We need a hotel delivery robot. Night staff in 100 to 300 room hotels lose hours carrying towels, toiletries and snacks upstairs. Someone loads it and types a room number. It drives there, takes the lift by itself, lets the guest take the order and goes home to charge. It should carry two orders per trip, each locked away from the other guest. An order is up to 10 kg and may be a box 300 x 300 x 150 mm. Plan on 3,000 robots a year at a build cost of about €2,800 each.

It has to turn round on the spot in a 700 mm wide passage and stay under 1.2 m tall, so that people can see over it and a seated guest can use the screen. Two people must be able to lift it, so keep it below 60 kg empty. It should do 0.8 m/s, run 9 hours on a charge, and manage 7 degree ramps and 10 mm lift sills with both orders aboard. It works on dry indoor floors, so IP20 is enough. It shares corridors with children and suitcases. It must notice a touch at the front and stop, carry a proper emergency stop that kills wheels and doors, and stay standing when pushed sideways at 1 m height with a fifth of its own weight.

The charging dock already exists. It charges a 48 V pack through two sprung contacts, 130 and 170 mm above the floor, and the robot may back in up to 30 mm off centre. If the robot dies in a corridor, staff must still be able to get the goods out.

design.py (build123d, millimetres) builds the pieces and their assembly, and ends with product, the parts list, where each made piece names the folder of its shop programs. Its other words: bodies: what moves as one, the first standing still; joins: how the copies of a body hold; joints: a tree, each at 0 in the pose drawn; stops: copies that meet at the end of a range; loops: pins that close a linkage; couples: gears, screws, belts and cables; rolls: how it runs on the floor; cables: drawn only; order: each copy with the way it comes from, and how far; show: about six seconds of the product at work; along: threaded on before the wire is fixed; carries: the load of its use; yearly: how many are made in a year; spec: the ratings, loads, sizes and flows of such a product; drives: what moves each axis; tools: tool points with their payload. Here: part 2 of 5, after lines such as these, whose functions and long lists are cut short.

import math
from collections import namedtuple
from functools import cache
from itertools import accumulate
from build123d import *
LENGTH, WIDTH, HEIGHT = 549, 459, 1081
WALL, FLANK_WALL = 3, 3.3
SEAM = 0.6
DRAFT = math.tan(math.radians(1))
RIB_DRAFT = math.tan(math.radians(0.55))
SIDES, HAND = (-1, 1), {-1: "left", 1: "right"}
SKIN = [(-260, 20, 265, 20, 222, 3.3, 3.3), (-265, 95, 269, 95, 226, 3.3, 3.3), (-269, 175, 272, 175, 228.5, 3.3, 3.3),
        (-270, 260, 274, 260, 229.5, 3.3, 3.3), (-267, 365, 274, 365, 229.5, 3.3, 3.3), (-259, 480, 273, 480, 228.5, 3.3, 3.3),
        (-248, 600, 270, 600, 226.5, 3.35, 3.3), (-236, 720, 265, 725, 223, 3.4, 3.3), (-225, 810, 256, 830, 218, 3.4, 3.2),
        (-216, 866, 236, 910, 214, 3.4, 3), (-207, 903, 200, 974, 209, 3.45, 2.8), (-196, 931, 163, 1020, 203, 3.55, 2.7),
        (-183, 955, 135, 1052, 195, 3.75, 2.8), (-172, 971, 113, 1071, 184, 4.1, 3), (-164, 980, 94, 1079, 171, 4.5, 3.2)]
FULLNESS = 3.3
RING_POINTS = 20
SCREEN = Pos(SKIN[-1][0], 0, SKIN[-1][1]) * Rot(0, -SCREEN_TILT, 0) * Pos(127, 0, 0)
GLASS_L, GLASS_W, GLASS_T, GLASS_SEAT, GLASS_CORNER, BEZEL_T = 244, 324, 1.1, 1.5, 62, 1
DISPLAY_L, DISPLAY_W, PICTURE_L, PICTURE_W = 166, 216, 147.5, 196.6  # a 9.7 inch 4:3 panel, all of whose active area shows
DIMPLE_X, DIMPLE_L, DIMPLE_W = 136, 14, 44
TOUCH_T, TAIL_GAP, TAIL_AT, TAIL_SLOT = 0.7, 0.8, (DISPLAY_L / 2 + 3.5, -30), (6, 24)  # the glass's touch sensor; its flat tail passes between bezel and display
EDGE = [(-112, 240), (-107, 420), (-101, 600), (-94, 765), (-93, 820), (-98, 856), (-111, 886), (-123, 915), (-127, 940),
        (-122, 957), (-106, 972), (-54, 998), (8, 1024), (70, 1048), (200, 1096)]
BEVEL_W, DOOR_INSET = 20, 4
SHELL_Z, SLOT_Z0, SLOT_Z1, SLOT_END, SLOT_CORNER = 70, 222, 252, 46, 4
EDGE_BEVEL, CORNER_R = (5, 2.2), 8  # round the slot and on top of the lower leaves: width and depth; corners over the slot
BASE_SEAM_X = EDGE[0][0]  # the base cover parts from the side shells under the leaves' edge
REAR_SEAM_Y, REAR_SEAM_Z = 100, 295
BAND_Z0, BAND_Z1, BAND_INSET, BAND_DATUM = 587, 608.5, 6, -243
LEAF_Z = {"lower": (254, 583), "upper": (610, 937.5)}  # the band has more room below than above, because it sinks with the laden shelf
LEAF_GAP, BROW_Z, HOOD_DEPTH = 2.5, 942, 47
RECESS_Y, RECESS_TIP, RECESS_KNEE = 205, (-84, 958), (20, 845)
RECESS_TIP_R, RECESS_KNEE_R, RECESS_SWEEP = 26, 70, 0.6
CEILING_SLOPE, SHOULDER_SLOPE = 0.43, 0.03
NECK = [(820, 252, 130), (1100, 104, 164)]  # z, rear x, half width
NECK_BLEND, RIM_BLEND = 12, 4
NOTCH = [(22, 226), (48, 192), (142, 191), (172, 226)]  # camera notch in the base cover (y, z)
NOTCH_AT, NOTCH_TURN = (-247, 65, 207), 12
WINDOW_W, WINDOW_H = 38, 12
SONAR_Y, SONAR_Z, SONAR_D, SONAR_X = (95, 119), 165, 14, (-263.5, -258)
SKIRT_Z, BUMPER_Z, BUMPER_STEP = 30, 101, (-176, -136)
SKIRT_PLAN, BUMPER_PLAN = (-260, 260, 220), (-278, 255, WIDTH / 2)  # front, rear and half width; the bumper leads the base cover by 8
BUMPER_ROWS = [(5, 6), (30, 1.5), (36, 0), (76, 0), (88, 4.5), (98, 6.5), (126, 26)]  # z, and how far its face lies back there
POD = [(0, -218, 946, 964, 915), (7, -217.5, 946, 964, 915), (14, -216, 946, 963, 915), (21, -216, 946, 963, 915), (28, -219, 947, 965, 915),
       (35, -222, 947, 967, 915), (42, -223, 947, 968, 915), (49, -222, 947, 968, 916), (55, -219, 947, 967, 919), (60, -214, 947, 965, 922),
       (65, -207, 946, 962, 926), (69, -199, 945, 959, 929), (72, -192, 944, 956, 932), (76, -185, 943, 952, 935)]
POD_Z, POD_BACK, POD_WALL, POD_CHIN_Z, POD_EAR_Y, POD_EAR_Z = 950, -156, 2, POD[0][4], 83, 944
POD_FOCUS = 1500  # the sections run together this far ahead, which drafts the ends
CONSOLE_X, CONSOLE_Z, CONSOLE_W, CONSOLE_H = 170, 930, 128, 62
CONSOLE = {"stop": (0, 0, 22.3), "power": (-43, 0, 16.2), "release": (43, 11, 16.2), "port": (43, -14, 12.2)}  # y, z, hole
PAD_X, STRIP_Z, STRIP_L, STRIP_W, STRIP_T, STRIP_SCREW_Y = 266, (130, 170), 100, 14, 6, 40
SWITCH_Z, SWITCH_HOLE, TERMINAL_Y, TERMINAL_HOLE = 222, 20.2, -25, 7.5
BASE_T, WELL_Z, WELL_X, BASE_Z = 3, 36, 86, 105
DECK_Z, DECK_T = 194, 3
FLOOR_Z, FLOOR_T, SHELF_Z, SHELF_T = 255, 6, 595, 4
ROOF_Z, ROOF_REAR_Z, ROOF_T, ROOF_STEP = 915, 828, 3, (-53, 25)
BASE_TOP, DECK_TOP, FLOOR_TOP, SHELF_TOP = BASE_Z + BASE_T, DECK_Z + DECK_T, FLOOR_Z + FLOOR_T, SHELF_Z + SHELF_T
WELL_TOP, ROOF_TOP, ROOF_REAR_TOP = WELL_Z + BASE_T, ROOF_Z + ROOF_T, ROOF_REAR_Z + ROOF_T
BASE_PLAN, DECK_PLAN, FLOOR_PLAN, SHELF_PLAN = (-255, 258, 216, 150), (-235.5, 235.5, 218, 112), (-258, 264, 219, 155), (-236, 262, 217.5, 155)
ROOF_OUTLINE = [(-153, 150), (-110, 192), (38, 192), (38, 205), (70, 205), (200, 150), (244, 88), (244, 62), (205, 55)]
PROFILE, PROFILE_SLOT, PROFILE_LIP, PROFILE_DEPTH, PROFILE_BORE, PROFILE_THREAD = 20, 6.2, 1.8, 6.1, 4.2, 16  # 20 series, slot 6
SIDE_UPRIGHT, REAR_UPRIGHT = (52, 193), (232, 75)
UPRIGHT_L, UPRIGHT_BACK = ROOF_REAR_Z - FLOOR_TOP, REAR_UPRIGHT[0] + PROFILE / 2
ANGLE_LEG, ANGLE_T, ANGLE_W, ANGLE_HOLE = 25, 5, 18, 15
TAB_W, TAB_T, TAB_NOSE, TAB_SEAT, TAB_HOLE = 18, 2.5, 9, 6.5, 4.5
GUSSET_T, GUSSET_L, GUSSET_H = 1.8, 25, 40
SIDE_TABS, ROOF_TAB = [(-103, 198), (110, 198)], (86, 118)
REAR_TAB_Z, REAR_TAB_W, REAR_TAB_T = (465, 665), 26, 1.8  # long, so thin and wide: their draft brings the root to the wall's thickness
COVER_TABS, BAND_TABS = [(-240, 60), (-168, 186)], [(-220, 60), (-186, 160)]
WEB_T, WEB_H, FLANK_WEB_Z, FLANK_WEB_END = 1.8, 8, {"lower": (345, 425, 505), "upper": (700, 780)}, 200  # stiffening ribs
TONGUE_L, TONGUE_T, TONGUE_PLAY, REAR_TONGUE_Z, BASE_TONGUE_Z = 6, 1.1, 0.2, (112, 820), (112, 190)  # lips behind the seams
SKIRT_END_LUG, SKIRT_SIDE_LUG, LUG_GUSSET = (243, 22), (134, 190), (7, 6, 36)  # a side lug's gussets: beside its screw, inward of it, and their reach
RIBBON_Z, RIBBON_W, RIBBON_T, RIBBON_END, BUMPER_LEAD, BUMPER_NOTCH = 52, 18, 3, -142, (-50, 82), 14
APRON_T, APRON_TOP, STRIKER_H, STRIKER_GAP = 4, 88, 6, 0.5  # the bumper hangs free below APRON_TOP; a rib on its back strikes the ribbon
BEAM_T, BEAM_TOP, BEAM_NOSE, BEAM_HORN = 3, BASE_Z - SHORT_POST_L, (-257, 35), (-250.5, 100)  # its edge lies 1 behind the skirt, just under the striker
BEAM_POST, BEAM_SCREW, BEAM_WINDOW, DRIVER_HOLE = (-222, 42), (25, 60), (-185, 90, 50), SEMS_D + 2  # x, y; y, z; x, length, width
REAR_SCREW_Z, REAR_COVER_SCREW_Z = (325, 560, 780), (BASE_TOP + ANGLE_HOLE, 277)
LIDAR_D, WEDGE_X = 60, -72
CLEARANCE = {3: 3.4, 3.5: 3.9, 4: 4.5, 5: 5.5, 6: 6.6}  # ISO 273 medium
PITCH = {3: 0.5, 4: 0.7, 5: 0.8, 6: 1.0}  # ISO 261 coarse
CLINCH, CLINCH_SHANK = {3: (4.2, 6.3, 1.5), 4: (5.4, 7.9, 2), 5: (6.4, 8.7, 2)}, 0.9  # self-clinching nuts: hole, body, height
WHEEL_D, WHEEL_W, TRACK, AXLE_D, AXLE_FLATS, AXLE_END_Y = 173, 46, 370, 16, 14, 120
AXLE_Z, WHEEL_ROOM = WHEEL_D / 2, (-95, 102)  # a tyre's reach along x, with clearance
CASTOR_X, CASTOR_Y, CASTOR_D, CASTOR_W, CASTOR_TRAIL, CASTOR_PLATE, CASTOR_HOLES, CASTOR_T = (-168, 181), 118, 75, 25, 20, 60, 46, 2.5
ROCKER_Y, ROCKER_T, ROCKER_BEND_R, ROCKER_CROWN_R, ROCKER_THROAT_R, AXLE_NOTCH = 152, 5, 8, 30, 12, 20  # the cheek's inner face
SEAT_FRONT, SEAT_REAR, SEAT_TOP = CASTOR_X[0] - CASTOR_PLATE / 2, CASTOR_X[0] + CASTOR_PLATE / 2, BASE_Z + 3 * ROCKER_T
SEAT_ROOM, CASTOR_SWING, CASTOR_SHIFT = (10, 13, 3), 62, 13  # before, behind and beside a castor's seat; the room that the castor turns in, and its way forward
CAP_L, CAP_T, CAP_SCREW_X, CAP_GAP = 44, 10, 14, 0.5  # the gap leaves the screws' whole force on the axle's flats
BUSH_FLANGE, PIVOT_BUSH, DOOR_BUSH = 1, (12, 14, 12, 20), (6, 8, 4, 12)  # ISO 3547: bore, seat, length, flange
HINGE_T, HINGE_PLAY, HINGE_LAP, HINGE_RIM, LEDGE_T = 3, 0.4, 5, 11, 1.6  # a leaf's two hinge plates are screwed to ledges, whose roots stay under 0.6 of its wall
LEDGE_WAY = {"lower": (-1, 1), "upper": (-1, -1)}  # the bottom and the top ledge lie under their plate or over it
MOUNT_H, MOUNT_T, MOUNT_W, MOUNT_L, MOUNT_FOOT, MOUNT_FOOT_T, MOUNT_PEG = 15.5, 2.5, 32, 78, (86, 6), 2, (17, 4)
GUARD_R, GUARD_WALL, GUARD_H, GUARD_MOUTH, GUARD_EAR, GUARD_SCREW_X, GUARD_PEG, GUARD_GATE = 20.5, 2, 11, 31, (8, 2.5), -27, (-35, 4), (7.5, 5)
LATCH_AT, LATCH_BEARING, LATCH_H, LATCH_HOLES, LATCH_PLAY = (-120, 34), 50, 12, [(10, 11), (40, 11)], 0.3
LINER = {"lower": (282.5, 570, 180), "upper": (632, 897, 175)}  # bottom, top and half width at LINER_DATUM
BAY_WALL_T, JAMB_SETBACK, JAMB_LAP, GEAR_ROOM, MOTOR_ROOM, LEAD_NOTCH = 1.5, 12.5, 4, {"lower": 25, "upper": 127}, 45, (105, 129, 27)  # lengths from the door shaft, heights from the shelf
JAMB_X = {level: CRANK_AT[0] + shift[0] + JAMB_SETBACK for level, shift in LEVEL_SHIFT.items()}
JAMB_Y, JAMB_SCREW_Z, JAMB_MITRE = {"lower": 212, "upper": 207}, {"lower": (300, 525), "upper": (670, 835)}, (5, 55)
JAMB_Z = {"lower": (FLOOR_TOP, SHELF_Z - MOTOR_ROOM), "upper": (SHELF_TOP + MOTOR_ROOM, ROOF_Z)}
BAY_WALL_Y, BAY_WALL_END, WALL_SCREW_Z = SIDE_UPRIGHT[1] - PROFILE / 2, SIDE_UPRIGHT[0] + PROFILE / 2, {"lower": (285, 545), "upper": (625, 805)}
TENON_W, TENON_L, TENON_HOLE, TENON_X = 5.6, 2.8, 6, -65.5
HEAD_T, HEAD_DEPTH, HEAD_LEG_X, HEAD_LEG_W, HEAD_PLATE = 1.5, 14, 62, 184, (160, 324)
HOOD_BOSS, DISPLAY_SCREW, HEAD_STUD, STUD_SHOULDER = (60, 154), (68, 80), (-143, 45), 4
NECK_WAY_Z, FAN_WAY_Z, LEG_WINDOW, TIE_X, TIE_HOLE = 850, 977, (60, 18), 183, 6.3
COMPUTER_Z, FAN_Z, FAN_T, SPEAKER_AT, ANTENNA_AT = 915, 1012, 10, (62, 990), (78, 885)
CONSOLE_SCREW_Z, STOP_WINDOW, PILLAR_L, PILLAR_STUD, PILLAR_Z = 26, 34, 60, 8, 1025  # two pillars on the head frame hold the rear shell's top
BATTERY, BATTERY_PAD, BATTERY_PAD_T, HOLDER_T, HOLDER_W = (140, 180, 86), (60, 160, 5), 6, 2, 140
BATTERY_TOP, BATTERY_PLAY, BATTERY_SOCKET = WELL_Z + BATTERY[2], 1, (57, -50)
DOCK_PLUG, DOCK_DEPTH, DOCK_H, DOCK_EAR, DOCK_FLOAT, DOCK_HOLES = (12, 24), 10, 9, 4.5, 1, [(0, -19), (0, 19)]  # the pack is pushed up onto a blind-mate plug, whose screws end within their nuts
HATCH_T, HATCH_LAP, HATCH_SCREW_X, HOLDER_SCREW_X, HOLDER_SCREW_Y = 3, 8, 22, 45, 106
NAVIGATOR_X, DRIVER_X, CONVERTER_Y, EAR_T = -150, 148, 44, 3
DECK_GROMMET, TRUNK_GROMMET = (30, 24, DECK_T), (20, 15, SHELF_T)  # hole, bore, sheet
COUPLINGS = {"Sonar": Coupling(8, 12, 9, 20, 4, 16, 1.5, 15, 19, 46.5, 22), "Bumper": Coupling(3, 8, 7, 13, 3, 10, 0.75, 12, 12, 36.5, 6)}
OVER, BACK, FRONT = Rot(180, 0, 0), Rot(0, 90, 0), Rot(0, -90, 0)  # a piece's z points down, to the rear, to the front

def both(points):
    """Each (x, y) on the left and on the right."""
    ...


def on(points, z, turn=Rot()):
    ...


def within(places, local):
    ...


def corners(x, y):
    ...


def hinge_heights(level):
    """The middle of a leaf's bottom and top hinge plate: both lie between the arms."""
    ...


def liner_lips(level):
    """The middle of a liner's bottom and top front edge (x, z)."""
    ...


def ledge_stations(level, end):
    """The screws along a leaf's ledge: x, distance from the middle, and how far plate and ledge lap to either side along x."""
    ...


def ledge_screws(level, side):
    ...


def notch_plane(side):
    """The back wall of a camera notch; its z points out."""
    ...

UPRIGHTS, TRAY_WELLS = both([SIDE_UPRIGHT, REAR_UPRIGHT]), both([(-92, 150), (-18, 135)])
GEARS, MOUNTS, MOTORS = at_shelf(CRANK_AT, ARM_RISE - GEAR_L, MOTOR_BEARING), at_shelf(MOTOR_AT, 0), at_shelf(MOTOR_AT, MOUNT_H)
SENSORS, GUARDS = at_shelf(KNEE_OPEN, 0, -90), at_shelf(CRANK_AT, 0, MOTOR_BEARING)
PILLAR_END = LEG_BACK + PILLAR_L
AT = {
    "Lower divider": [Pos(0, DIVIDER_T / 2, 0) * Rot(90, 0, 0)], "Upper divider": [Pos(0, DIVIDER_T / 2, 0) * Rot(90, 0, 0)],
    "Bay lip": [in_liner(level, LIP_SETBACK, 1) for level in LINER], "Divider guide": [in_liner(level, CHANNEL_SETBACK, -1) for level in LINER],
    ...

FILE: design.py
# Sheet that is thinner than its screw is thick carries a clinch nut: thread, sheet, and the grip from the screw's head to the nut.
CLINCHED = {
    "Castor nut": (5, "Base plate", CASTOR_T + BASE_T), "Case nut": (4, "Base plate", EAR_T + BASE_T),
    "Shell foot nut": (4, "Base plate", TAB_T + BASE_T), "Skirt nut": (4, "Base plate", WALL + BASE_T),
    "Cover angle nut": (4, "Base plate", ANGLE_T + BASE_T), "Battery plug nut": (3, "Battery holder", DOCK_EAR + HOLDER_T),
    "Holder nut": (5, "Battery holder", BASE_T + HOLDER_T), "Hatch nut": (5, "Battery holder", HATCH_T + BASE_T + HOLDER_T),
    "Converter nut": (4, "Battery holder", EAR_T + 1 + HOLDER_T), "Tray nut": (4, "Deck", WALL + DECK_T),
    "Shell top nut": (4, "Roof", TAB_T + ROOF_T), "Head rear nut": (4, "Roof", HEAD_T + ROOF_T),
    "Pod nut": (3, "Head frame", POD_WALL + HEAD_T), "Fan nut": (3, "Head frame", FAN_T + HEAD_T), "Speaker nut": (3, "Head frame", EAR_T + HEAD_T),
    "Brace nut": (3, "Head frame", 2 * HEAD_T), "Camera bracket nut": (3, "Camera bracket", 2 * HEAD_T), "Beam nut": (4, "Base plate", BEAM_T + BASE_T),
    "Console nut": (4, "Console bracket", WALL + HEAD_T), "Console bracket nut": (4, "Head frame", 2 * HEAD_T), "Pillar nut": (4, "Head frame", HEAD_T),
}
AT.update({name: within(AT[name.replace("nut", "screw")], [Pos(0, 0, -grip) * OVER]) for name, (_, _, grip) in CLINCHED.items() if name not in AT})
AT["Jamb nut"] = within(AT["Jamb screw"], [Pos(0, 0, -TAB_T - BAY_WALL_T) * OVER])


# ================================================================ outlines and bodies that the shells are cut from
def oval_point(angle, power):
    c, s = math.cos(math.radians(angle)), math.sin(math.radians(angle))
    r = (abs(c) ** power + abs(s) ** power) ** (-1 / power)
    return r * c, r * s


def ring(row):
    """Points round the left half of a section, from the front to the rear."""
    xf, zf, xr, zr, half, front, rear = row
    unit = [oval_point(180 * k / RING_POINTS, front if 2 * k < RING_POINTS else rear) for k in range(RING_POINTS + 1)]
    return [Vector(xf + (xr - xf) * (1 - c) / 2, -half * s, zf + (zr - zf) * (1 - c) / 2) for c, s in unit]


def ring_wire(points):
    points = [Vector(p.X, p.Y if 0 < k < RING_POINTS else 0, p.Z) for k, p in enumerate(points)]
    left = Edge.make_spline(points, [(0, points[1].Y, 0), (0, -points[-2].Y, 0)], parameters=list(range(len(points))), scale=False)
    return Wire([left, left.mirror(Plane.XZ)])


def drum(rows, ruled=True):
    """A body of the robot's plan through level rows (z, front x, rear x, half width)."""
    return Solid.make_loft([ring_wire(ring((xf, z, xr, z, half, FULLNESS, FULLNESS))) for z, xf, xr, half in rows], ruled)


def skin_rows():
    """SKIN with a faired row between each two."""
    run = [0, *accumulate(math.dist(a[:5], b[:5]) for a, b in zip(SKIN, SKIN[1:]))]
    curves = [Edge.make_spline([(s, v, 0) for s, v in zip(run, column)], parameters=run).geom_adaptor() for column in zip(*SKIN)]
    stations = sorted(run + [(a + b) / 2 for a, b in zip(run, run[1:])])
    return [[curve.Value(s).Y() for curve in curves] for s in stations]


@cache
def skin(inset=0):
    """The plain body, or the same inset further in."""
    rings = [ring(row) for row in skin_rows()]
    if inset:
        flank = skin().faces().sort_by(Axis.Y)[0]
        rings = [[p - flank.normal_at(p) * inset for p in r] for r in rings]
        rings[0] = [Vector(p.X, p.Y, SKIN[0][1]) for p in rings[0]]
        rings[-1] = [p.project_to_plane(Plane(SCREEN).offset(-inset)) for p in rings[-1]]
    return Solid.make_loft([ring_wire(r) for r in rings])


def block(x0, x1, y0, y1, z0, z1):
    return Solid.make_box(abs(x1 - x0), abs(y1 - y0), abs(z1 - z0), Plane((min(x0, x1), min(y0, y1), min(z0, z1))))


def side_view(points, y0=-WIDTH, y1=WIDTH):
    """An outline (x, z) drawn across the robot."""
    return Solid.extrude(Face(Wire.make_polygon([(x, y0, z) for x, z in points])), (0, y1 - y0, 0))


def taper(at, way, d, length, slope=DRAFT):
    """A drafted round of diameter d at a point, which widens along way."""
    return Solid.make_cone(d / 2, d / 2 + slope * length, length, Plane(at, z_dir=way))


def ahead_of_edge(gap=0.0, rise=0.0):
    """All that lies in front of the side shells' edge."""
    line = [(x - gap, z + rise) for x, z in EDGE]
    with BuildPart() as ahead:
        with BuildSketch(Plane.XZ):
            with BuildLine():
                Spline(*line)
                Polyline(line[-1], (line[-1][0], HEIGHT + 100), (-LENGTH, HEIGHT + 100), (-LENGTH, 0), (line[0][0], 0), line[0])
            make_face()
        extrude(amount=WIDTH, both=True)
    return ahead.part


def recess_outline(y, grow):
    inward = RECESS_Y - y
    (tip_x, tip_z), (knee_x, knee_z) = RECESS_TIP, RECESS_KNEE
    fall = (tip_z - knee_z) / (knee_x - tip_x)
    knee_x, knee_z, tip_z = knee_x + RECESS_SWEEP * inward, knee_z + 3 * DRAFT * inward, tip_z - 2 * DRAFT * inward
    along = (knee_z + fall * (knee_x - tip_x) - tip_z) / (fall + CEILING_SLOPE)
    back = LENGTH / 2 + 40
    with BuildSketch(Plane.XZ.offset(y)) as outline:
        with BuildLine():
            Polyline((back, knee_z - SHOULDER_SLOPE * (back - knee_x)), (knee_x, knee_z), (tip_x + along, tip_z + CEILING_SLOPE * along),
                     (back, tip_z + CEILING_SLOPE * (back - tip_x)), close=True)
        make_face()
        if grow:
            offset(amount=grow, kind=Kind.INTERSECTION)
        fillet(outline.vertices().sort_by(Axis.X)[1], RECESS_KNEE_R + grow)
        fillet(outline.vertices().sort_by(Axis.X)[0], RECESS_TIP_R + grow)
    return outline.sketch.face().outer_wire()


def neck(inset):
    wires = []
    for z, rear, half in NECK:
        points = [Vector((rear - 1.15 * inset) * c, (half - inset) * s, z) for c, s in (oval_point(a, 3) for a in range(-140, 141, 10))]
        wires.append(Wire([Edge.make_spline(points, parameters=list(range(len(points)))), Edge.make_line(points[-1], points[0])]))
    return Solid.make_loft(wires)


@cache
def recess(grow=0):
    """The hollow between head and shoulder, on the left, blended into the neck."""
    hollow = Solid.make_loft([recess_outline(y, grow) for y in (WIDTH / 2 + 10, -20)], True).cut(neck(grow)).solid()
    collar = min(hollow.faces(), key=lambda f: f.distance_to((80, -140, 950)))
    return hollow.fillet(NECK_BLEND + grow, [e for e in collar.edges() if e.center().Y < 0])


def bevel(inset):
    """What is taken off the left shell's front edge, so that it runs down to the leaves."""
    flank = skin().faces().sort_by(Axis.Y)[0]
    edge = Edge.make_spline([(x, 0, z) for x, z in EDGE])
    slope, wires = DOOR_INSET / BEVEL_W, []
    for k in range(26):
        p = edge.position_at(k * 0.027)
        x = p.X + BEVEL_W * min(1, (BROW_Z - p.Z) / 70)
        near, far = (flank.find_intersection_points(Axis((at, 0, p.Z), (0, -1, 0)))[0][0].Y + inset for at in (x - BEVEL_W, x))
        lean = (near - far) / BEVEL_W + slope
        wires.append(Wire.make_polygon([(x - 30, far + 30 * lean, p.Z), (x + 12, far - 12 * lean, p.Z), (x - 30, far - 25, p.Z)]))
    return Solid.make_loft(wires)


@cache
def flank_body(inset=0):
    """The left half of the body with its shoulder recess."""
    half = (skin(inset) & block(-LENGTH, LENGTH, -WIDTH, 10, 0, 2 * HEIGHT)).cut(recess(inset)).solid()
    if not inset:
        outside = max((f for f in half.faces() if f.geom_type != GeomType.PLANE), key=lambda f: f.area)
        half = half.fillet(RIM_BLEND, [e for e in outside.edges() if e.center().Y < 0 and recess().distance_to(e @ 0.5) < 0.1])
    return half


def tab(at, way, length, normal=(0, 0, 1), width=TAB_W, nose=TAB_NOSE, thickness=TAB_T):
    """A drafted fixing tab from the wall to a screw, which reaches out along way, as the core leaves."""
    seat = Plane(at, x_dir=way, z_dir=normal)
    flares = [(run, -RIB_DRAFT * (run + TAB_HOLE)) for run in (-length, nose)]
    with BuildPart() as lug:
        with BuildSketch(seat):
            root = width / 2 + DRAFT * length
            Polygon((-length, -root), (nose, -width / 2), (nose, width / 2), (-length, root), align=None)
        extrude(amount=2 * thickness, both=True)
        with BuildSketch(Plane(at, x_dir=way, z_dir=-seat.y_dir)):
            Polygon(*[(run, -flare) for run, flare in flares], *[(run, thickness + flare) for run, flare in flares[::-1]], align=None)
        extrude(amount=width, both=True, mode=Mode.INTERSECT)
    return lug.part


def tab_holes(places):
    """Closed holes under these screws. They lie across the pull and are drilled in a jig."""
    return [Solid.make_cylinder(TAB_HOLE / 2, TAB_T + 2, Plane(place * Pos(0, 0, -TAB_T - 1))) for place in places]


def along_wall(start, end, out, across, inset, section, stations=17):
    """A bead inside a shell: the line from start to end is cast along out onto the wall, and carries a section (out, across) there."""
    wall, out, across, wires = skin(inset).faces().sort_by(Axis.Y)[0], Vector(out), Vector(across), []
    for k in range(stations):
        hits = wall.find_intersection_points(Axis(Vector(start) + (Vector(end) - Vector(start)) * (k / (stations - 1)), out))
        foot = max((hit for hit, _ in hits), key=out.dot)
        wires.append(Wire.make_polygon([foot + out * a + across * b for a, b in section]))
    return Solid.make_loft(wires)


def web(start, end, pull, across, inset):
    """A drafted stiffening rib."""
    half = [(run, WEB_T / 2 + DRAFT * run) for run in (-WEB_H, 2 * WALL)]
    return along_wall(start, end, pull, across, inset, half + [(run, -side) for run, side in half[::-1]])


def tongue(start, end, out, pull, inset):
    """A drafted lip that reaches from a shell's edge behind its neighbour."""
    root, face, back = 4 * TONGUE_L, -TONGUE_PLAY - DRAFT * TONGUE_L, -TONGUE_PLAY - TONGUE_T
    return along_wall(start, end, out, pull, inset, [(1, root), (1, TONGUE_PLAY), (-TONGUE_PLAY, TONGUE_PLAY), (face, -TONGUE_L), (back, -TONGUE_L), (back - DRAFT * root, root)])


def gusset(x, y):
    """A drafted web from a foot tab of the left shell up to the wall, in the base plate's notch."""
    toe, low = -y - TAB_SEAT, BASE_Z - TAB_T / 2
    ends = [(toe, GUSSET_T / 2, low + 0.5), (toe - GUSSET_L, GUSSET_T / 2 + RIB_DRAFT * GUSSET_L, low + GUSSET_H)]
    return Solid.make_loft([Wire.make_polygon([(x - half, at, low), (x + half, at, low), (x + half, at, high), (x - half, at, high)]) for at, half, high in ends], True)


def pocket(x, z, width, height, radius, depth, slope=3 * DRAFT):
    """A drafted recess in the back, its floor upright at x."""
    with BuildPart() as hollow:
        for run in (0, depth):
            with BuildSketch(Plane.YZ.offset(x + run)):
                with Locations((0, z)):
                    RectangleRounded(width + 2 * slope * run, height + 2 * slope * run, radius + slope * run)
        loft(ruled=True)
    return hollow.part


# ================================================================ shells
# Each shell is its face (the body that gives it its outside) met with its back (its outline, less the room, with ribs and holes).
def slot_outline(grow=0.0):
    with BuildSketch() as outline:
        with Locations((SLOT_END - LENGTH / 2, (SLOT_Z0 + SLOT_Z1) / 2)):
            RectangleRounded(LENGTH + 2 * grow, SLOT_Z1 - SLOT_Z0 + 2 * grow, SLOT_CORNER + grow)
    return outline.sketch


@cache
def side_shell_face():
    with BuildPart() as slot:
        with BuildSketch(Plane.XZ.offset(RECESS_Y)):
            add(slot_outline())
        extrude(amount=WIDTH / 2 + 5 - RECESS_Y, taper=-0.6)
    flank = (flank_body() & block(EDGE[0][0] - 48, LENGTH, -WIDTH, WIDTH, 0, 2 * HEIGHT)).cut(slot.part).solid()
    outside = max((f for f in flank.faces() if f.geom_type != GeomType.PLANE), key=lambda f: f.area)
    return flank.chamfer(*EDGE_BEVEL, outside.edges().filter_by_position(Axis.Z, SLOT_Z0 - 1, SLOT_Z1 + 1), outside).cut(bevel(0))


def jamb_flange(level):
    """A flange down the left shell's front edge: it laps the bay wall's jamb and carries two tabs."""
    low, high = JAMB_Z[level][0] + 2, min(JAMB_Z[level][1], ROOF_Z - JAMB_MITRE[1]) - 2
    flange = tab((JAMB_X[level] - (TAB_T - WEB_T) / 2, -JAMB_Y[level], (low + high) / 2), (0, 1, 0), 20, (-1, 0, 0), high - low, JAMB_LAP, WEB_T)
    return flange.fuse(*[tab((JAMB_X[level], TAB_NOSE - JAMB_Y[level], z), (0, 1, 0), 30, (-1, 0, 0)) for z in JAMB_SCREW_Z[level]])


@cache
def side_shell_back():
    with BuildPart() as back:
        add(block(-LENGTH / 2, LENGTH, -WIDTH, -REAR_SEAM_Y, SHELL_Z, HEIGHT))
        add(ahead_of_edge(), mode=Mode.SUBTRACT)
        with BuildSketch(Plane.XZ):
            add(slot_outline(-0.5))
        extrude(amount=WIDTH, mode=Mode.SUBTRACT)
        fillet(back.edges().sort_by_distance((EDGE[0][0], -WIDTH / 2, SLOT_Z1))[0], CORNER_R)
        add(flank_body(FLANK_WALL).cut(bevel(FLANK_WALL)), mode=Mode.SUBTRACT)
        # Nine tabs, ribs, and a tongue behind the rear shell
        add([tab((x, -y, BASE_Z - TAB_T), (0, 1, 0), 35) for x, y in SIDE_TABS] + [gusset(x, y) for x, y in SIDE_TABS])
        add([tab((ROOF_TAB[0], -ROOF_TAB[1], ROOF_REAR_TOP), (0, 1, 0), 218 - ROOF_TAB[1]), *[jamb_flange(level) for level in LINER],
             *[tab((UPRIGHT_BACK, -REAR_UPRIGHT[1], z), (0, 1, 0), 95, (1, 0, 0), REAR_TAB_W, thickness=REAR_TAB_T) for z in REAR_TAB_Z],
             *[web((JAMB_X[level] + 8, 0, z), (FLANK_WEB_END, 0, z), (0, -1, 0), (0, 0, 1), FLANK_WALL) for level in LINER for z in FLANK_WEB_Z[level]],
             tongue(*[(0, -REAR_SEAM_Y, z) for z in REAR_TONGUE_Z], (1, 0, 0), (0, -1, 0), FLANK_WALL)])
    return back.part


def side_shell_screws(side):
    places = AT["Shell foot screw"][:2 * len(SIDE_TABS)] + AT["Shell top screw"] + AT["Shell rear screw"] + AT["Jamb screw"]
    return [place for place in places if side * place.position.Y > 0]


@cache
def make_left_shell():
    with BuildPart() as shell:
        add(side_shell_back())
        add(side_shell_face(), mode=Mode.INTERSECT)
        add(tab_holes(side_shell_screws(-1)), mode=Mode.SUBTRACT)
    return shell.part


def make_right_shell():
    with BuildPart() as shell:
        add(make_left_shell())
        mirror(about=Plane.XZ, mode=Mode.REPLACE)
    return shell.part


def rear_body(inset):
    left = flank_body(inset) & block(80, LENGTH, -REAR_SEAM_Y - 22, 0, SLOT_Z1, 2 * HEIGHT)
    return left.fuse(left.mirror(Plane.XZ))


def screw_wells(heights, grow, seat=UPRIGHT_BACK):
    """Wells in the back for screws into the rear uprights or the head's pillars."""
    return [taper((seat + WALL - grow, side * REAR_UPRIGHT[1], z), (1, 0, 0), 10 + 2 * grow, 40, 2 * DRAFT) for z in heights for side in SIDES]


def rear_wells(grow):
    return screw_wells(REAR_SCREW_Z, grow) + screw_wells([PILLAR_Z], grow, PILLAR_END)


def louvres(places, length):
    """Level vent slots through the back."""
    with BuildPart() as slots:
        with BuildSketch(Plane.YZ.offset(100)):
            with Locations(*places):
                SlotOverall(length, 3.5)
        extrude(amount=LENGTH / 2)
    return slots.part


@cache
def rear_shell_face():
    with BuildPart() as face:
        add(rear_body(0))
        add(pocket(CONSOLE_X, CONSOLE_Z, CONSOLE_W, CONSOLE_H, 12, 80), mode=Mode.SUBTRACT)
        add(rear_wells(0), mode=Mode.SUBTRACT)
    return face.part


@cache
def rear_shell_back():
    room = rear_body(FLANK_WALL).cut(pocket(CONSOLE_X - WALL, CONSOLE_Z, CONSOLE_W + 2 * WALL, CONSOLE_H + 2 * WALL, 12 + WALL, 80), *rear_wells(WALL))
    with BuildPart() as back:
        add(block(85, LENGTH, SEAM - REAR_SEAM_Y, REAR_SEAM_Y - SEAM, REAR_SEAM_Z, HEIGHT))
        add(ahead_of_edge(), mode=Mode.SUBTRACT)
        add(room, mode=Mode.SUBTRACT)
        with BuildSketch(Plane.YZ.offset(CONSOLE_X - 2 * WALL)):
            for y, z, hole in CONSOLE.values():
                with Locations((y, CONSOLE_Z + z)):
                    Circle(hole / 2)
            with Locations(*[(side * REAR_UPRIGHT[1], z) for z in REAR_SCREW_Z for side in SIDES]):
                Circle(TAB_HOLE / 2)
        extrude(amount=100, mode=Mode.SUBTRACT)
        add(bores(AT["Console screw"] + AT["Back screw"][-2:], TAB_HOLE), mode=Mode.SUBTRACT)
        add(louvres([(y, z) for y in (-46, 0, 46) for z in (978, 987, 996, 1005)], 38), mode=Mode.SUBTRACT)
    return back.part


def make_rear_shell():
    with BuildPart() as shell:
        add(rear_shell_back())
        add(rear_shell_face(), mode=Mode.INTERSECT)
    return shell.part


def charge_pad(grow):
    """The flat field that carries the charging strips and the main switch."""
    low, high = STRIP_Z[0] - 14, SWITCH_Z + 20
    return pocket(PAD_X - grow, (low + high) / 2, STRIP_L + 10 + 2 * grow, high - low + 2 * grow, 10 + grow, 15)


def base_rear(inset):
    return (skin(inset) & block(190 - inset, LENGTH, -REAR_SEAM_Y - 30, REAR_SEAM_Y + 30, 40, REAR_SEAM_Z + 30)).cut(charge_pad(inset), *screw_wells(REAR_COVER_SCREW_Z, inset))


@cache
def rear_cover_face():
    return base_rear(0)


@cache
def rear_cover_back():
    with BuildPart() as back:
        add(block(200, LENGTH, SEAM - REAR_SEAM_Y, REAR_SEAM_Y - SEAM, SHELL_Z, REAR_SEAM_Z - SEAM))
        add(base_rear(WALL), mode=Mode.SUBTRACT)
        with BuildSketch(Plane.YZ.offset(UPRIGHT_BACK - 1)):
            with Locations((0, SWITCH_Z)):
                Circle(SWITCH_HOLE / 2)
            with Locations(*[(side * STRIP_SCREW_Y, z) for z in STRIP_Z for side in SIDES]):
                Circle(3.4 / 2)
            with Locations(*[(TERMINAL_Y, z) for z in STRIP_Z]):
                Circle(TERMINAL_HOLE / 2)
            with Locations(*[(side * REAR_UPRIGHT[1], z) for z in REAR_COVER_SCREW_Z for side in SIDES]):
                Circle(TAB_HOLE / 2)
        extrude(amount=40, mode=Mode.SUBTRACT)
        add(louvres([(side * 77, z) for z in range(204, 250, 9) for side in SIDES], 26), mode=Mode.SUBTRACT)
    return back.part


def make_rear_cover():
    with BuildPart() as cover:
        add(rear_cover_back())
        add(rear_cover_face(), mode=Mode.INTERSECT)
    return cover.part


def notch(side, grow):
    with BuildPart() as hollow:
        for run in (0, 80):
            with BuildSketch(Plane.YZ.offset(-205 - run)) as outline:
                with BuildLine():
                    Polyline(*[(side * y, z - 2 * DRAFT * (run - 60)) for y, z in NOTCH], close=True)
                make_face()
                if grow:
                    offset(amount=grow, kind=Kind.INTERSECTION)
                fillet(outline.vertices().sort_by(Axis.Y)[:2], 14 + grow)
        loft(ruled=True)
        split(bisect_by=notch_plane(side).offset(-grow))
    return hollow.part


def base_front(inset):
    """The base ahead of the side shells; its top is the floor of the scanner slot."""
    top = SLOT_Z0 - inset
    body = skin(inset) & side_view([(-300, 40), (BASE_SEAM_X + 20, 40), (BASE_SEAM_X + 20, top + 20 * RIB_DRAFT), (-300, top - (300 + BASE_SEAM_X) * RIB_DRAFT)])
    body = body.cut(*[notch(side, inset) for side in SIDES]).solid()
    if not inset:
        outside = body.faces().filter_by(GeomType.PLANE, reverse=True).sort_by(SortBy.AREA)[-2:]
        body = body.fillet(RIM_BLEND, [e for face in outside for e in face.edges() if e.center().Z > SONAR_Z])
    return body


@cache
def base_cover_face():
    return base_front(0)


@cache
def base_cover_back():
    end = BASE_SEAM_X - SEAM
    with BuildPart() as back:
        add(side_view([(-290, BUMPER_Z), (BUMPER_STEP[0], BUMPER_Z), (BUMPER_STEP[1], SHELL_Z), (end, SHELL_Z), (end, SLOT_Z1), (-290, SLOT_Z1)]))
        add(base_front(WALL), mode=Mode.SUBTRACT)
        add([tab((x, y, BASE_Z - TAB_T), (1, 0, 0), 62) for x, y in both(COVER_TABS)])
        lip = tongue(*[(end, 0, z) for z in BASE_TONGUE_Z], (0, -1, 0), (-1, 0, 0), FLANK_WALL)  # behind the side shell
        add([lip, lip.mirror(Plane.XZ)])
        with Locations((BASE_SEAM_X, 0, SLOT_Z0)):
            Cylinder(LIDAR_D / 2 + 1, 20, mode=Mode.SUBTRACT)
        with BuildSketch(Plane.YZ.offset(-225)):
            with Locations(*[(side * y, SONAR_Z) for y in SONAR_Y for side in SIDES]):
                Circle(SONAR_D / 2 + 0.1)
            with Locations(*[(side * NOTCH_AT[1], NOTCH_AT[2]) for side in SIDES]):
                RectangleRounded(WINDOW_W, WINDOW_H, 3)
        extrude(amount=-60, mode=Mode.SUBTRACT)
    return back.part


BASE_COVER_SCREWS = AT["Shell foot screw"][2 * len(SIDE_TABS):]


def make_base_cover():
    with BuildPart() as cover:
        add(base_cover_back())
        add(base_cover_face(), mode=Mode.INTERSECT)
        add(tab_holes(BASE_COVER_SCREWS), mode=Mode.SUBTRACT)
    return cover.part


def glass_outline(grow=0.0):
    """The screen's rounded oblong: crowned sides and round corners."""
    return plan(-GLASS_L / 2 - grow, GLASS_L / 2 + grow, GLASS_W / 2 + grow, GLASS_CORNER + grow, 0.94)


def plan(front, rear, half, corner, crown=0.92):
    """Four crowned sides with round corners, in arcs."""
    with BuildSketch() as outline:
        with BuildLine():
            corners = [(front * crown, -half * crown), (rear * crown, -half * crown), (rear * crown, half * crown), (front * crown, half * crown)]
            middles = [((front + rear) / 2, -half), (rear, 0), ((front + rear) / 2, half), (front, 0)]
            for k, middle in enumerate(middles):
                ThreePointArc(corners[k], middle, corners[(k + 1) % 4])
        make_face()
        fillet(outline.vertices(), corner)
    return outline.sketch


@cache
def hood_face():
    """The hood is drawn about the middle of the screen, with z square to the glass."""
    with BuildPart() as face:
        add(skin().moved(SCREEN.inverse()))
        with BuildSketch(Plane.XY.offset(-GLASS_SEAT)):
            add(glass_outline(0.4))
            with Locations((DIMPLE_X, 0)):
                SlotOverall(DIMPLE_W, DIMPLE_L, rotation=90)
        extrude(amount=5, mode=Mode.SUBTRACT)
    return face.part


@cache
def hood_back():
    with BuildPart() as region:
        add(ahead_of_edge(SEAM, SEAM) & block(-LENGTH, LENGTH, -WIDTH / 2, WIDTH / 2, BROW_Z, HEIGHT + 50))
        add(pod_body(SEAM), mode=Mode.SUBTRACT)
    with BuildPart() as back:
        add(region.part.cut(skin(WALL)).moved(SCREEN.inverse()))
        split(bisect_by=Plane.XY.offset(-HOOD_DEPTH))  # a land on the brow's two points
        with BuildSketch(Plane.XY.offset(-GLASS_SEAT - WALL)):
            add(glass_outline(1))
            with Locations((DIMPLE_X - WALL, 0)):
                RectangleRounded(DIMPLE_L + 3 * WALL, DIMPLE_W + WALL, 6)
        extrude(amount=WALL)
        with BuildSketch(Plane.XY.offset(-HEAD_DEPTH)):  # bosses for the head frame
            with GridLocations(2 * HOOD_BOSS[0], 2 * HOOD_BOSS[1], 2, 2):
                Circle(3.75)
        extrude(amount=HEAD_DEPTH - WALL, taper=-1)
        with BuildSketch(Plane.XY.offset(-HEAD_DEPTH)):
            with GridLocations(2 * HOOD_BOSS[0], 2 * HOOD_BOSS[1], 2, 2):
                Circle(2.8 / 2)
        extrude(amount=HEAD_DEPTH - WALL - 1, mode=Mode.SUBTRACT)
        with BuildSketch():
            RectangleRounded(DISPLAY_L + 2, DISPLAY_W + 2, 3)
            with Locations((TAIL_AT[0] - TAIL_SLOT[0] / 2, TAIL_AT[1])):
                RectangleRounded(2 * TAIL_SLOT[0], TAIL_SLOT[1], 2)
        extrude(amount=10, both=True, mode=Mode.SUBTRACT)
    return back.part


def make_hood():
    with BuildPart() as hood:
        add(hood_back())
        add(hood_face(), mode=Mode.INTERSECT)
    return hood.part


@cache
def pod_body(grow=0.0):
    """Two round lobes with a barrel between them, over a chin that hangs between the leaves."""
    back, sections = POD_BACK + 6, []
    for y, nose, z, top, bottom in [(-row[0], *row[1:]) for row in POD[:0:-1]] + POD:
        unit = [oval_point(a, 4) for a in range(-90, 91, 15)]
        sections.append([Vector(back + (nose - back) * c, y * (1 + (nose - back) * c / POD_FOCUS),
                                z + (top - z if s > 0 else z - bottom) * s * (1 - 0.11 * c - 0.17 * c ** 6)) for c, s in unit])
    if grow:
        face = pod_body().faces().sort_by(SortBy.AREA)[-1]
        sections = [[p + face.normal_at(p) * grow for p in points] for points in sections]
        sections = [[Vector(back - grow if k in (0, len(points) - 1) else p.X, p.Y, p.Z) for k, p in enumerate(points)] for points in sections]
        for end, side in ((0, -1), (-1, 1)):
            sections[end] = [Vector(p.X, side * (POD[-1][0] * (1 + (p.X - back) / POD_FOCUS) + grow), p.Z) for p in sections[end]]
    return Solid.make_loft([Wire([Edge.make_spline(points, parameters=list(range(len(points)))), Edge.make_line(points[-1], points[0])]) for points in sections])


@cache
def pod_face():
    with BuildPart() as face:
        add(pod_body())
        with BuildSketch(Plane.YZ.offset(POD_BACK + 2)):  # ears behind the brow
            with Locations((0, POD_EAR_Z)):
                SlotCenterToCenter(2 * POD_EAR_Y, 9)
        extrude(amount=-2 - POD_WALL)
    return face.part


@cache
def pod_back():
    with BuildPart() as back:
        add(block(-240, POD_BACK, -95, 95, POD_CHIN_Z - 8, POD_Z + 35))
        add(pod_body(-POD_WALL), mode=Mode.SUBTRACT)
        with BuildSketch(Plane.YZ.offset(POD_BACK)):
            with Locations(*[(side * POD_EAR_Y, POD_EAR_Z) for side in SIDES]):
                Circle(3.4 / 2)
        extrude(amount=-2 * POD_WALL, mode=Mode.SUBTRACT)
        with BuildSketch(Plane.YZ.offset(POD_BACK)):  # the camera's window
            with Locations((0, POD_CHIN_Z + 13)):
                RectangleRounded(66, 12, 4)
        extrude(amount=80, dir=(-1, 0, 0), taper=1, mode=Mode.SUBTRACT)
    return back.part


def make_sensor_pod():
    with BuildPart() as pod:
        add(pod_back())
        add(pod_face(), mode=Mode.INTERSECT)
    return pod.part

def ledge(level, end):
    """A thin drafted shelf that follows a left leaf's wall round its corner; both ends run out toward the wall."""
    way, stations, wires = LEDGE_WAY[level][end], [Vector(station) for station in ledge_stations(level, end)], []
    middle = hinge_heights(level)[end] + way * (HINGE_T + LEDGE_T) / 2
    first, last = (b + (b - a) * (HINGE_LAP / abs(b.Y - a.Y)) for a, b in (stations[1::-1], stations[-2:]))
    for (x, y, lap), flare in ((first, -0.3), *[(station, 0) for station in stations[1:-1]], (last, 0.3)):
        half = [(x + run, flare * (run - lap) - y, LEDGE_T / 2 - RIB_DRAFT * (run + lap)) for run in (-4 * lap, lap)]
        wires.append(Wire.make_polygon([(a, b, middle - t) for a, b, t in half] + [(a, b, middle + t) for a, b, t in half[::-1]]))
    return Solid.make_loft(wires, True)


@cache
def leaf_face(level):
    """The lower leaves' top edge is bevelled, and follows the band's draft."""
    if level == "upper":
        return skin(DOOR_INSET)
    top = [(x, LEAF_Z[level][1] + RIB_DRAFT * (x - BAND_DATUM)) for x in (-60, -300)]
    body = (skin(DOOR_INSET) & side_view([(-300, DECK_Z), (-60, DECK_Z), *top])).solid()
    rim = body.faces().sort_by(Axis.Z)[-1]
    return body.chamfer(*EDGE_BEVEL[::-1], rim.edges().filter_by(GeomType.LINE, reverse=True), rim)


@cache
def leaf_back(level):
    low, high = LEAF_Z[level]
    (_, floor), (_, ceiling) = liner_lips(level)
    with BuildPart() as back:
        add(ahead_of_edge(LEAF_GAP) & block(-300, 0, -WIDTH, -LEAF_GAP / 2, low, high if level == "upper" else BAND_Z0))
        if level == "upper":
            with BuildSketch(Plane.YZ):  # notch for the pod's chin
                Polygon((0, POD_CHIN_Z - 3), (0, BROW_Z), (-POD_EAR_Y - 3, BROW_Z), (-50, POD_CHIN_Z - 3), align=None)
            extrude(amount=-300, mode=Mode.SUBTRACT)
        else:
            fillet([back.edges().sort_by_distance(corner)[0] for corner in ((EDGE[0][0], -WIDTH / 2, low), (BAND_DATUM, 0, low))], CORNER_R)
        add(skin(DOOR_INSET + WALL), mode=Mode.SUBTRACT)
        add([ledge(level, end) for end in (0, 1)])
        add(web((0, -2 * LEAF_GAP, floor + 2 * WEB_H), (0, -2 * LEAF_GAP, ceiling - 2 * WEB_H), (-1, 0, 0), (0, 1, 0), DOOR_INSET + WALL))  # down the meeting edge
    return back.part


@cache
def left_leaf(level):
    with BuildPart() as leaf:
        add(leaf_back(level))
        add(leaf_face(level), mode=Mode.INTERSECT)
        with Locations(*ledge_screws(level, -1)):
            Cylinder(CLEARANCE[3] / 2, 3 * LEDGE_T, mode=Mode.SUBTRACT)
    return leaf.part


def right_leaf(level):
    with BuildPart() as leaf:
        add(left_leaf(level))
        mirror(about=Plane.XZ, mode=Mode.REPLACE)
    return leaf.part


def make_lower_left_leaf():
    return left_leaf("lower")


def make_lower_right_leaf():
    return right_leaf("lower")


def make_upper_left_leaf():
    return left_leaf("upper")


def make_upper_right_leaf():
    return right_leaf("upper")


@cache
def band_back():
    leans = [(x, RIB_DRAFT * (x - BAND_DATUM)) for x in (-300, 0)]
    with BuildPart() as back:
        add(ahead_of_edge(SEAM) & side_view([(x, BAND_Z0 + lean) for x, lean in leans] + [(x, BAND_Z1 - lean) for x, lean in leans[::-1]], -WIDTH / 2, WIDTH / 2))
        add(skin(BAND_INSET + WALL), mode=Mode.SUBTRACT)
        add([tab((x, y, SHELF_TOP), (1, 0, 0), 62) for x, y in both(BAND_TABS)])
    return back.part


def make_band():
    with BuildPart() as band:
        add(band_back())
        add(skin(BAND_INSET), mode=Mode.INTERSECT)
        add(tab_holes(AT["Band screw"]), mode=Mode.SUBTRACT)
    return band.part


def skirt_body(inset, top, bottom=SKIRT_Z - 5):
    front, rear, half = SKIRT_PLAN
    return drum([(z, front - g, rear + g, half + g) for z in (bottom, top) for g in [DRAFT * (BASE_Z - z) - inset]])


def skirt_lugs():
    with BuildSketch() as lugs:
        with Locations(*[(end * (SKIRT_END_LUG[0] + 20), -SKIRT_END_LUG[1]) for end in (-1, 1)]):
            RectangleRounded(58, 24, 6)
        with Locations(*[(end * SKIRT_SIDE_LUG[0], -SKIRT_SIDE_LUG[1] - 20) for end in (-1, 1)]):
            RectangleRounded(24, 58, 6)
    return lugs.sketch


def lug_gusset(x):
    """A drafted web from a side lug down to the skirt's wall."""
    _, inward, reach = LUG_GUSSET
    toe, top = inward - SKIRT_SIDE_LUG[1], BASE_Z - WALL / 2
    rows = [(top, toe, GUSSET_T / 2), (top - reach + 1, toe - reach + 1, GUSSET_T / 2 - RIB_DRAFT * reach)]
    return Solid.make_loft([Wire.make_polygon([(x - half, y, z), (x + half, y, z), (x + half, toe - reach, z), (x - half, toe - reach, z)]) for z, y, half in rows], True)


@cache
def skirt_face():
    with BuildPart() as face:
        add(skirt_body(0, BASE_Z))
        with BuildSketch(Plane.XY.offset(BUMPER_Z - 1)):  # the shells' tabs pass between the lugs
            Rectangle(2 * LENGTH, 2 * WIDTH)
            add(skirt_lugs(), mode=Mode.SUBTRACT)
        extrude(amount=10, mode=Mode.SUBTRACT)
        with BuildSketch(Plane.YZ):  # notch for the bumper's lead and plug
            with Locations((BUMPER_LEAD[0], BUMPER_LEAD[1] + 5)):
                Trapezoid(BUMPER_NOTCH + 3, 34, 87, rotation=180)
        extrude(amount=-LENGTH, mode=Mode.SUBTRACT)
    return face.part


@cache
def skirt_back():
    with BuildPart() as back:
        add(block(-300, 300, -250, -SEAM / 2, SKIRT_Z, BASE_Z + 1))
        add(skirt_body(WALL, BASE_Z + 5), mode=Mode.SUBTRACT)
        with BuildSketch(Plane.XY.offset(BASE_Z - WALL)):
            add(skirt_lugs())
            with Locations(*corners(*SKIRT_END_LUG), *corners(*SKIRT_SIDE_LUG)):
                Circle(TAB_HOLE / 2, mode=Mode.SUBTRACT)
        extrude(amount=WALL + 1)
        add([lug_gusset(end * SKIRT_SIDE_LUG[0] + hand * LUG_GUSSET[0]) for end in (-1, 1) for hand in SIDES])
    return back.part


def make_skirt():
    """One of two like halves, which meet behind the bumper and at the back."""
    with BuildPart() as skirt:
        add(skirt_back())
        add(skirt_face(), mode=Mode.INTERSECT)
    return skirt.part


def bumper_body(rows, inset=0):
    front, rear, half = BUMPER_PLAN
    return drum([(z, front + back + inset, rear - inset, half - back / 2 - inset) for z, back in rows])


@cache
def bumper_face():
    return bumper_body(BUMPER_ROWS)


@cache
def bumper_back():
    top, low, end = BUMPER_Z - SEAM, SKIRT_Z + 1, BUMPER_STEP[1] - 1
    striker = [(x, STRIKER_H / 2 - RIB_DRAFT * (x - SKIRT_PLAN[0])) for x in (-300, 0)]
    with BuildPart() as room:  # behind the apron, open below and at both ends
        add(bumper_body([row for row in BUMPER_ROWS if row[0] <= APRON_TOP], APRON_T))
        add(side_view([(x, RIBBON_Z - h) for x, h in striker] + [(x, RIBBON_Z + h) for x, h in striker[::-1]]).cut(skirt_body(-RIBBON_T - STRIKER_GAP, BASE_Z)), mode=Mode.SUBTRACT)
    with BuildPart() as back:
        add(side_view([(-290, low), (end, low), (end, SHELL_Z - SEAM), (BUMPER_STEP[0] - 1, top), (-290, top)]))
        add([skirt_body(0, BASE_Z), room.part], mode=Mode.SUBTRACT)
    return back.part


def make_bumper():
    with BuildPart() as bumper:
        add(bumper_back())
        add(bumper_face(), mode=Mode.INTERSECT)
    return bumper.part


# ================================================================ plates and brackets
UP = (Align.CENTER, Align.CENTER, Align.MIN)
DOWN = (Align.CENTER, Align.CENTER, Align.MAX)


def bores(places, d, depth=14):
    """Holes along the screws, bushes or grommets at these places."""
    return [Solid.make_cylinder(d / 2, depth + 5, Plane(place * Pos(0, 0, -depth))) for place in places]


def screw_holes(tapped, clear):
    """Tapped and clearance holes for the screws named, each with its thread size."""
    return [hole for name, size in tapped.items() for hole in bores(AT[name], size)] + [hole for name, size in clear.items() for hole in bores(AT[name], CLEARANCE[size])]


def clinch_holes(sheet):
    return [hole for name, (size, host, _) in CLINCHED.items() if host == sheet for hole in bores(AT[name], CLINCH[size][0], 5)]


def tapped_blind(place, size, depth):
    """A blind tapped hole down from a place: the thread, two pitches of core hole and the drill's point."""
    core, end = (size - PITCH[size]) / 2, depth + 2 * PITCH[size]
    outline = [(0, 0), (size / 2, 0), (size / 2, -depth), (core, -depth), (core, -end), (0, -end - core / math.tan(math.radians(59)))]
    return Solid.revolve(Face(Wire.make_polygon([(r, 0, z) for r, z in outline])), 360, Axis.Z).moved(place)


def folded(line, thickness, width, radius=None):
    """Sheet bent along y. line is its middle seen from the side (x, z); the inside radius is one thickness unless it is given."""
    radius = radius or thickness
    points = [Vector(p) for p in line]
    ways = [(b - a).normalized() for a, b in zip(points, points[1:])]
    normals = [Vector(-way.Y, way.X) for way in ways]
    mitres = [normals[0], *((a + b) / (1 + a.dot(b)) for a, b in zip(normals, normals[1:])), normals[-1]]
    faces = {hand: [p + m * (hand * thickness / 2) for p, m in zip(points, mitres)] for hand in (-1, 1)}
    with BuildPart() as sheet:
        with BuildSketch(Plane.XZ) as section:
            Polygon(*faces[-1], *faces[1][::-1], align=None)
            for k in range(1, len(points) - 1):
                for hand, face in faces.items():
                    inside = hand * ways[k - 1].cross(ways[k]).Z > 0
                    fillet(section.vertices().sort_by_distance(face[k])[0], radius if inside else radius + thickness)
        extrude(amount=width / 2, both=True)
    return sheet.part


def tab_reliefs(tabs, way, z):
    """Notches in a plate's edge for the drafted roots of a shell's tabs."""
    return [block(-90, -TAB_SEAT, -TAB_W / 2 - 2, TAB_W / 2 + 2, -6, 6).moved(Plane((x, y, z), x_dir=way or (0, -y, 0), z_dir=(0, 0, 1)).location) for x, y in both(tabs)]


BASE_LINE = [(x, z + BASE_T / 2) for x, z in [(BASE_PLAN[0] - 1, BASE_Z), (-WELL_X, BASE_Z), (-WELL_X, WELL_Z), (WELL_X, WELL_Z), (WELL_X, BASE_Z), (BASE_PLAN[1] + 1, BASE_Z)]]


def make_base_plate():
    """High over the castors, with a well between the wheels. Battery and wheels come out downward through its openings."""
    front, rear = SEAT_FRONT - SEAT_ROOM[0], SEAT_REAR + SEAT_ROOM[1]
    inner, outer = CASTOR_Y - CASTOR_PLATE / 2 - SEAT_ROOM[2], ROCKER_Y + ROCKER_T + SEAT_ROOM[2]
    with BuildPart() as plate:
        add(folded(BASE_LINE, BASE_T, WIDTH))
        extrude(plan(*BASE_PLAN), amount=2 * BASE_Z, mode=Mode.INTERSECT)
        with BuildSketch():
            with Locations(*both([(sum(WHEEL_ROOM) / 2, TRACK / 2 - WHEEL_W / 2 - 4 + 50)])):
                Rectangle(WHEEL_ROOM[1] - WHEEL_ROOM[0], 100)
            with Locations(*both([(0, AXLE_END_Y - 2 + 50)])):
                RectangleRounded(2 * CAP_L, 100, 5)
            with Locations(*both([((front + rear) / 2, (inner + outer) / 2)])):  # the rockers' castor seats
                RectangleRounded(rear - front, outer - inner, 4)
            RectangleRounded(BATTERY[0] + 2 * BATTERY_PLAY, BATTERY[1] + 2 * BATTERY_PLAY, 4)
        extrude(amount=2 * BASE_Z, mode=Mode.SUBTRACT)
        add(tab_reliefs(SIDE_TABS, None, BASE_Z) + tab_reliefs(COVER_TABS, (1, 0, 0), BASE_Z), mode=Mode.SUBTRACT)
        add(screw_holes({}, {"Post screw": 6, "Pedestal screw": 6, "Beam post screw": 6, "Holder screw": 5, "Hatch screw": 5}), mode=Mode.SUBTRACT)
        add(clinch_holes("Base plate") + bores(AT["Bumper socket"], COUPLINGS["Bumper"].tail + 0.2), mode=Mode.SUBTRACT)
    return plate.part


BEAM_BACK = -WELL_X - (BASE_T + BEAM_T) / 2
BEAM_LINE = [(BEAM_NOSE[0] - 1, BEAM_TOP - BEAM_T / 2), (BEAM_BACK, BEAM_TOP - BEAM_T / 2), (BEAM_BACK, BEAM_SCREW[1] + 10)]


def make_bumper_beam():
    """Backs the skirt behind the bumper, and leads a push between the castors into the wall of the well."""
    with BuildPart() as beam:
        add(folded(BEAM_LINE, BEAM_T, WIDTH))
        with BuildSketch() as outline:
            with BuildLine():
                Line(*both([BEAM_NOSE]))
                for side, nose, horn in zip(SIDES, both([BEAM_NOSE]), both([BEAM_HORN])):
                    TangentArc(nose, horn, tangent=(0, side))
                    Polyline(horn, (0, horn[1]), (0, 0))
            make_face()
            for x, y in both([(CASTOR_X[0] - CASTOR_SHIFT, CASTOR_Y)]):
                SlotCenterPoint((0, y), (x, y), 2 * CASTOR_SWING, mode=Mode.SUBTRACT)
            fillet([corner for corner in outline.vertices() if abs(corner.Y) > BEAM_HORN[1] - 1], BEAM_T)
            with Locations((BEAM_WINDOW[0], 0)):  # for the fingers that do up the bumper's plug
                RectangleRounded(*BEAM_WINDOW[1:], 20, mode=Mode.SUBTRACT)
            with Locations(*corners(*SKIRT_END_LUG)[:2], *both(COVER_TABS[:1])):  # for the screws of skirt and base cover
                Circle(DRIVER_HOLE / 2, mode=Mode.SUBTRACT)
        extrude(amount=BASE_Z, mode=Mode.INTERSECT)
        add(screw_holes({}, {"Beam post screw": 6, "Beam screw": 4}), mode=Mode.SUBTRACT)
    return beam.part


def make_deck():
    with BuildPart() as deck:
        with BuildSketch(Plane.XY.offset(DECK_Z)):
            add(plan(*DECK_PLAN))
            with Locations(*both([(0, TRACK / 2 - WHEEL_W / 2 - 4 + 50)])):
                RectangleRounded(90, 100, 10, mode=Mode.SUBTRACT)
        extrude(amount=DECK_T)
        add(clinch_holes("Deck") + screw_holes({}, {"Deck screw": 6, "Short post screw": 6, "Scanner screw": 3, "Base camera screw": 3}), mode=Mode.SUBTRACT)
        add(screw_holes({}, {"Pedestal screw": 6, "Buffer post screw": 6}) + bores(AT["Sonar socket"], COUPLINGS["Sonar"].tail + 0.2), mode=Mode.SUBTRACT)
        add(bores(AT["Standoff"][:9], 3) + bores(AT["Deck grommet"], DECK_GROMMET[0]), mode=Mode.SUBTRACT)
    return deck.part


def tenon_holes(z):
    """For the tenons of the bay walls."""
    return bores(on(both([(TENON_X, BAY_WALL_Y - BAY_WALL_T / 2)]), z), TENON_HOLE)


def make_cargo_floor():
    with BuildPart() as floor:
        with BuildSketch(Plane.XY.offset(FLOOR_Z)):
            add(plan(*FLOOR_PLAN))
        extrude(amount=FLOOR_T)
        add(screw_holes({"Sill screw": 4, "Release bracket screw": 4}, {"Floor screw": 6, "Upright screw": 5}), mode=Mode.SUBTRACT)
        add(bores(AT["Latch screw"][:4], 3, 2 * LATCH_H) + tenon_holes(FLOOR_TOP), mode=Mode.SUBTRACT)
        add(bores(AT["Shaft bush"][4:6], DOOR_BUSH[1]) + bores(within(AT["Floor grommet"], [OVER]), TRUNK_GROMMET[0]), mode=Mode.SUBTRACT)
    return floor.part


SHELF_TAPS = {"Mount screw": 4, "Band screw": 4, "Sensor screw": 3, "Guard screw": 3}
COUNTERSINK = 9  # ISO 10642 M4


def make_shelf():
    with BuildPart() as shelf:
        with BuildSketch(Plane.XY.offset(SHELF_Z)):
            add(plan(*SHELF_PLAN))
            with Locations(*UPRIGHTS):
                RectangleRounded(PROFILE + 0.6, PROFILE + 0.6, 1, mode=Mode.SUBTRACT)
        extrude(amount=SHELF_T)
        add(screw_holes(SHELF_TAPS, {"Shelf screw": 4}) + bores(AT["Standoff"][9:], 3), mode=Mode.SUBTRACT)
        add(bores(AT["Shaft bush"][:4], DOOR_BUSH[1]) + bores(AT["Shelf grommet"], TRUNK_GROMMET[0]), mode=Mode.SUBTRACT)
        add([hole for places, (x, d) in ((MOUNTS, MOUNT_PEG), (GUARDS, GUARD_PEG)) for hole in bores(within(places, [Pos(x, 0)]), d + 0.3)], mode=Mode.SUBTRACT)
        add(tenon_holes(SHELF_TOP), mode=Mode.SUBTRACT)
        add(tab_reliefs(BAND_TABS, (1, 0, 0), SHELF_TOP), mode=Mode.SUBTRACT)
        with Locations(*AT["Link post screw"]):
            CounterSinkHole(CLEARANCE[4] / 2, COUNTERSINK / 2, 2 * SHELF_T, 90)
    return shelf.part


ROOF_LINE = [(x, z + ROOF_T / 2) for x, z in [(-160, ROOF_Z), (ROOF_STEP[0], ROOF_Z), (ROOF_STEP[1], ROOF_REAR_Z), (250, ROOF_REAR_Z)]]


def make_roof():
    """Steps down under the shoulder."""
    with BuildPart() as roof:
        add(folded(ROOF_LINE, ROOF_T, WIDTH))
        with BuildSketch(Plane.XY.offset(ROOF_REAR_Z - 5)) as outline:
            Polygon(*[(x, -y) for x, y in ROOF_OUTLINE], *ROOF_OUTLINE[::-1], align=None)
            fillet(outline.vertices(), 3)
        extrude(amount=100, mode=Mode.INTERSECT)
        add(tab_reliefs([ROOF_TAB], None, ROOF_REAR_TOP), mode=Mode.SUBTRACT)
        add(clinch_holes("Roof") + screw_holes({"Head stud": 3}, {"Roof screw": 5}), mode=Mode.SUBTRACT)
        add(bores(AT["Latch screw"][4:], 3, 2 * LATCH_H) + tenon_holes(ROOF_TOP), mode=Mode.SUBTRACT)
        add(bores(AT["Shaft bush"][6:], DOOR_BUSH[1]) + bores(AT["Trunk tie"], TIE_HOLE), mode=Mode.SUBTRACT)
    return roof.part
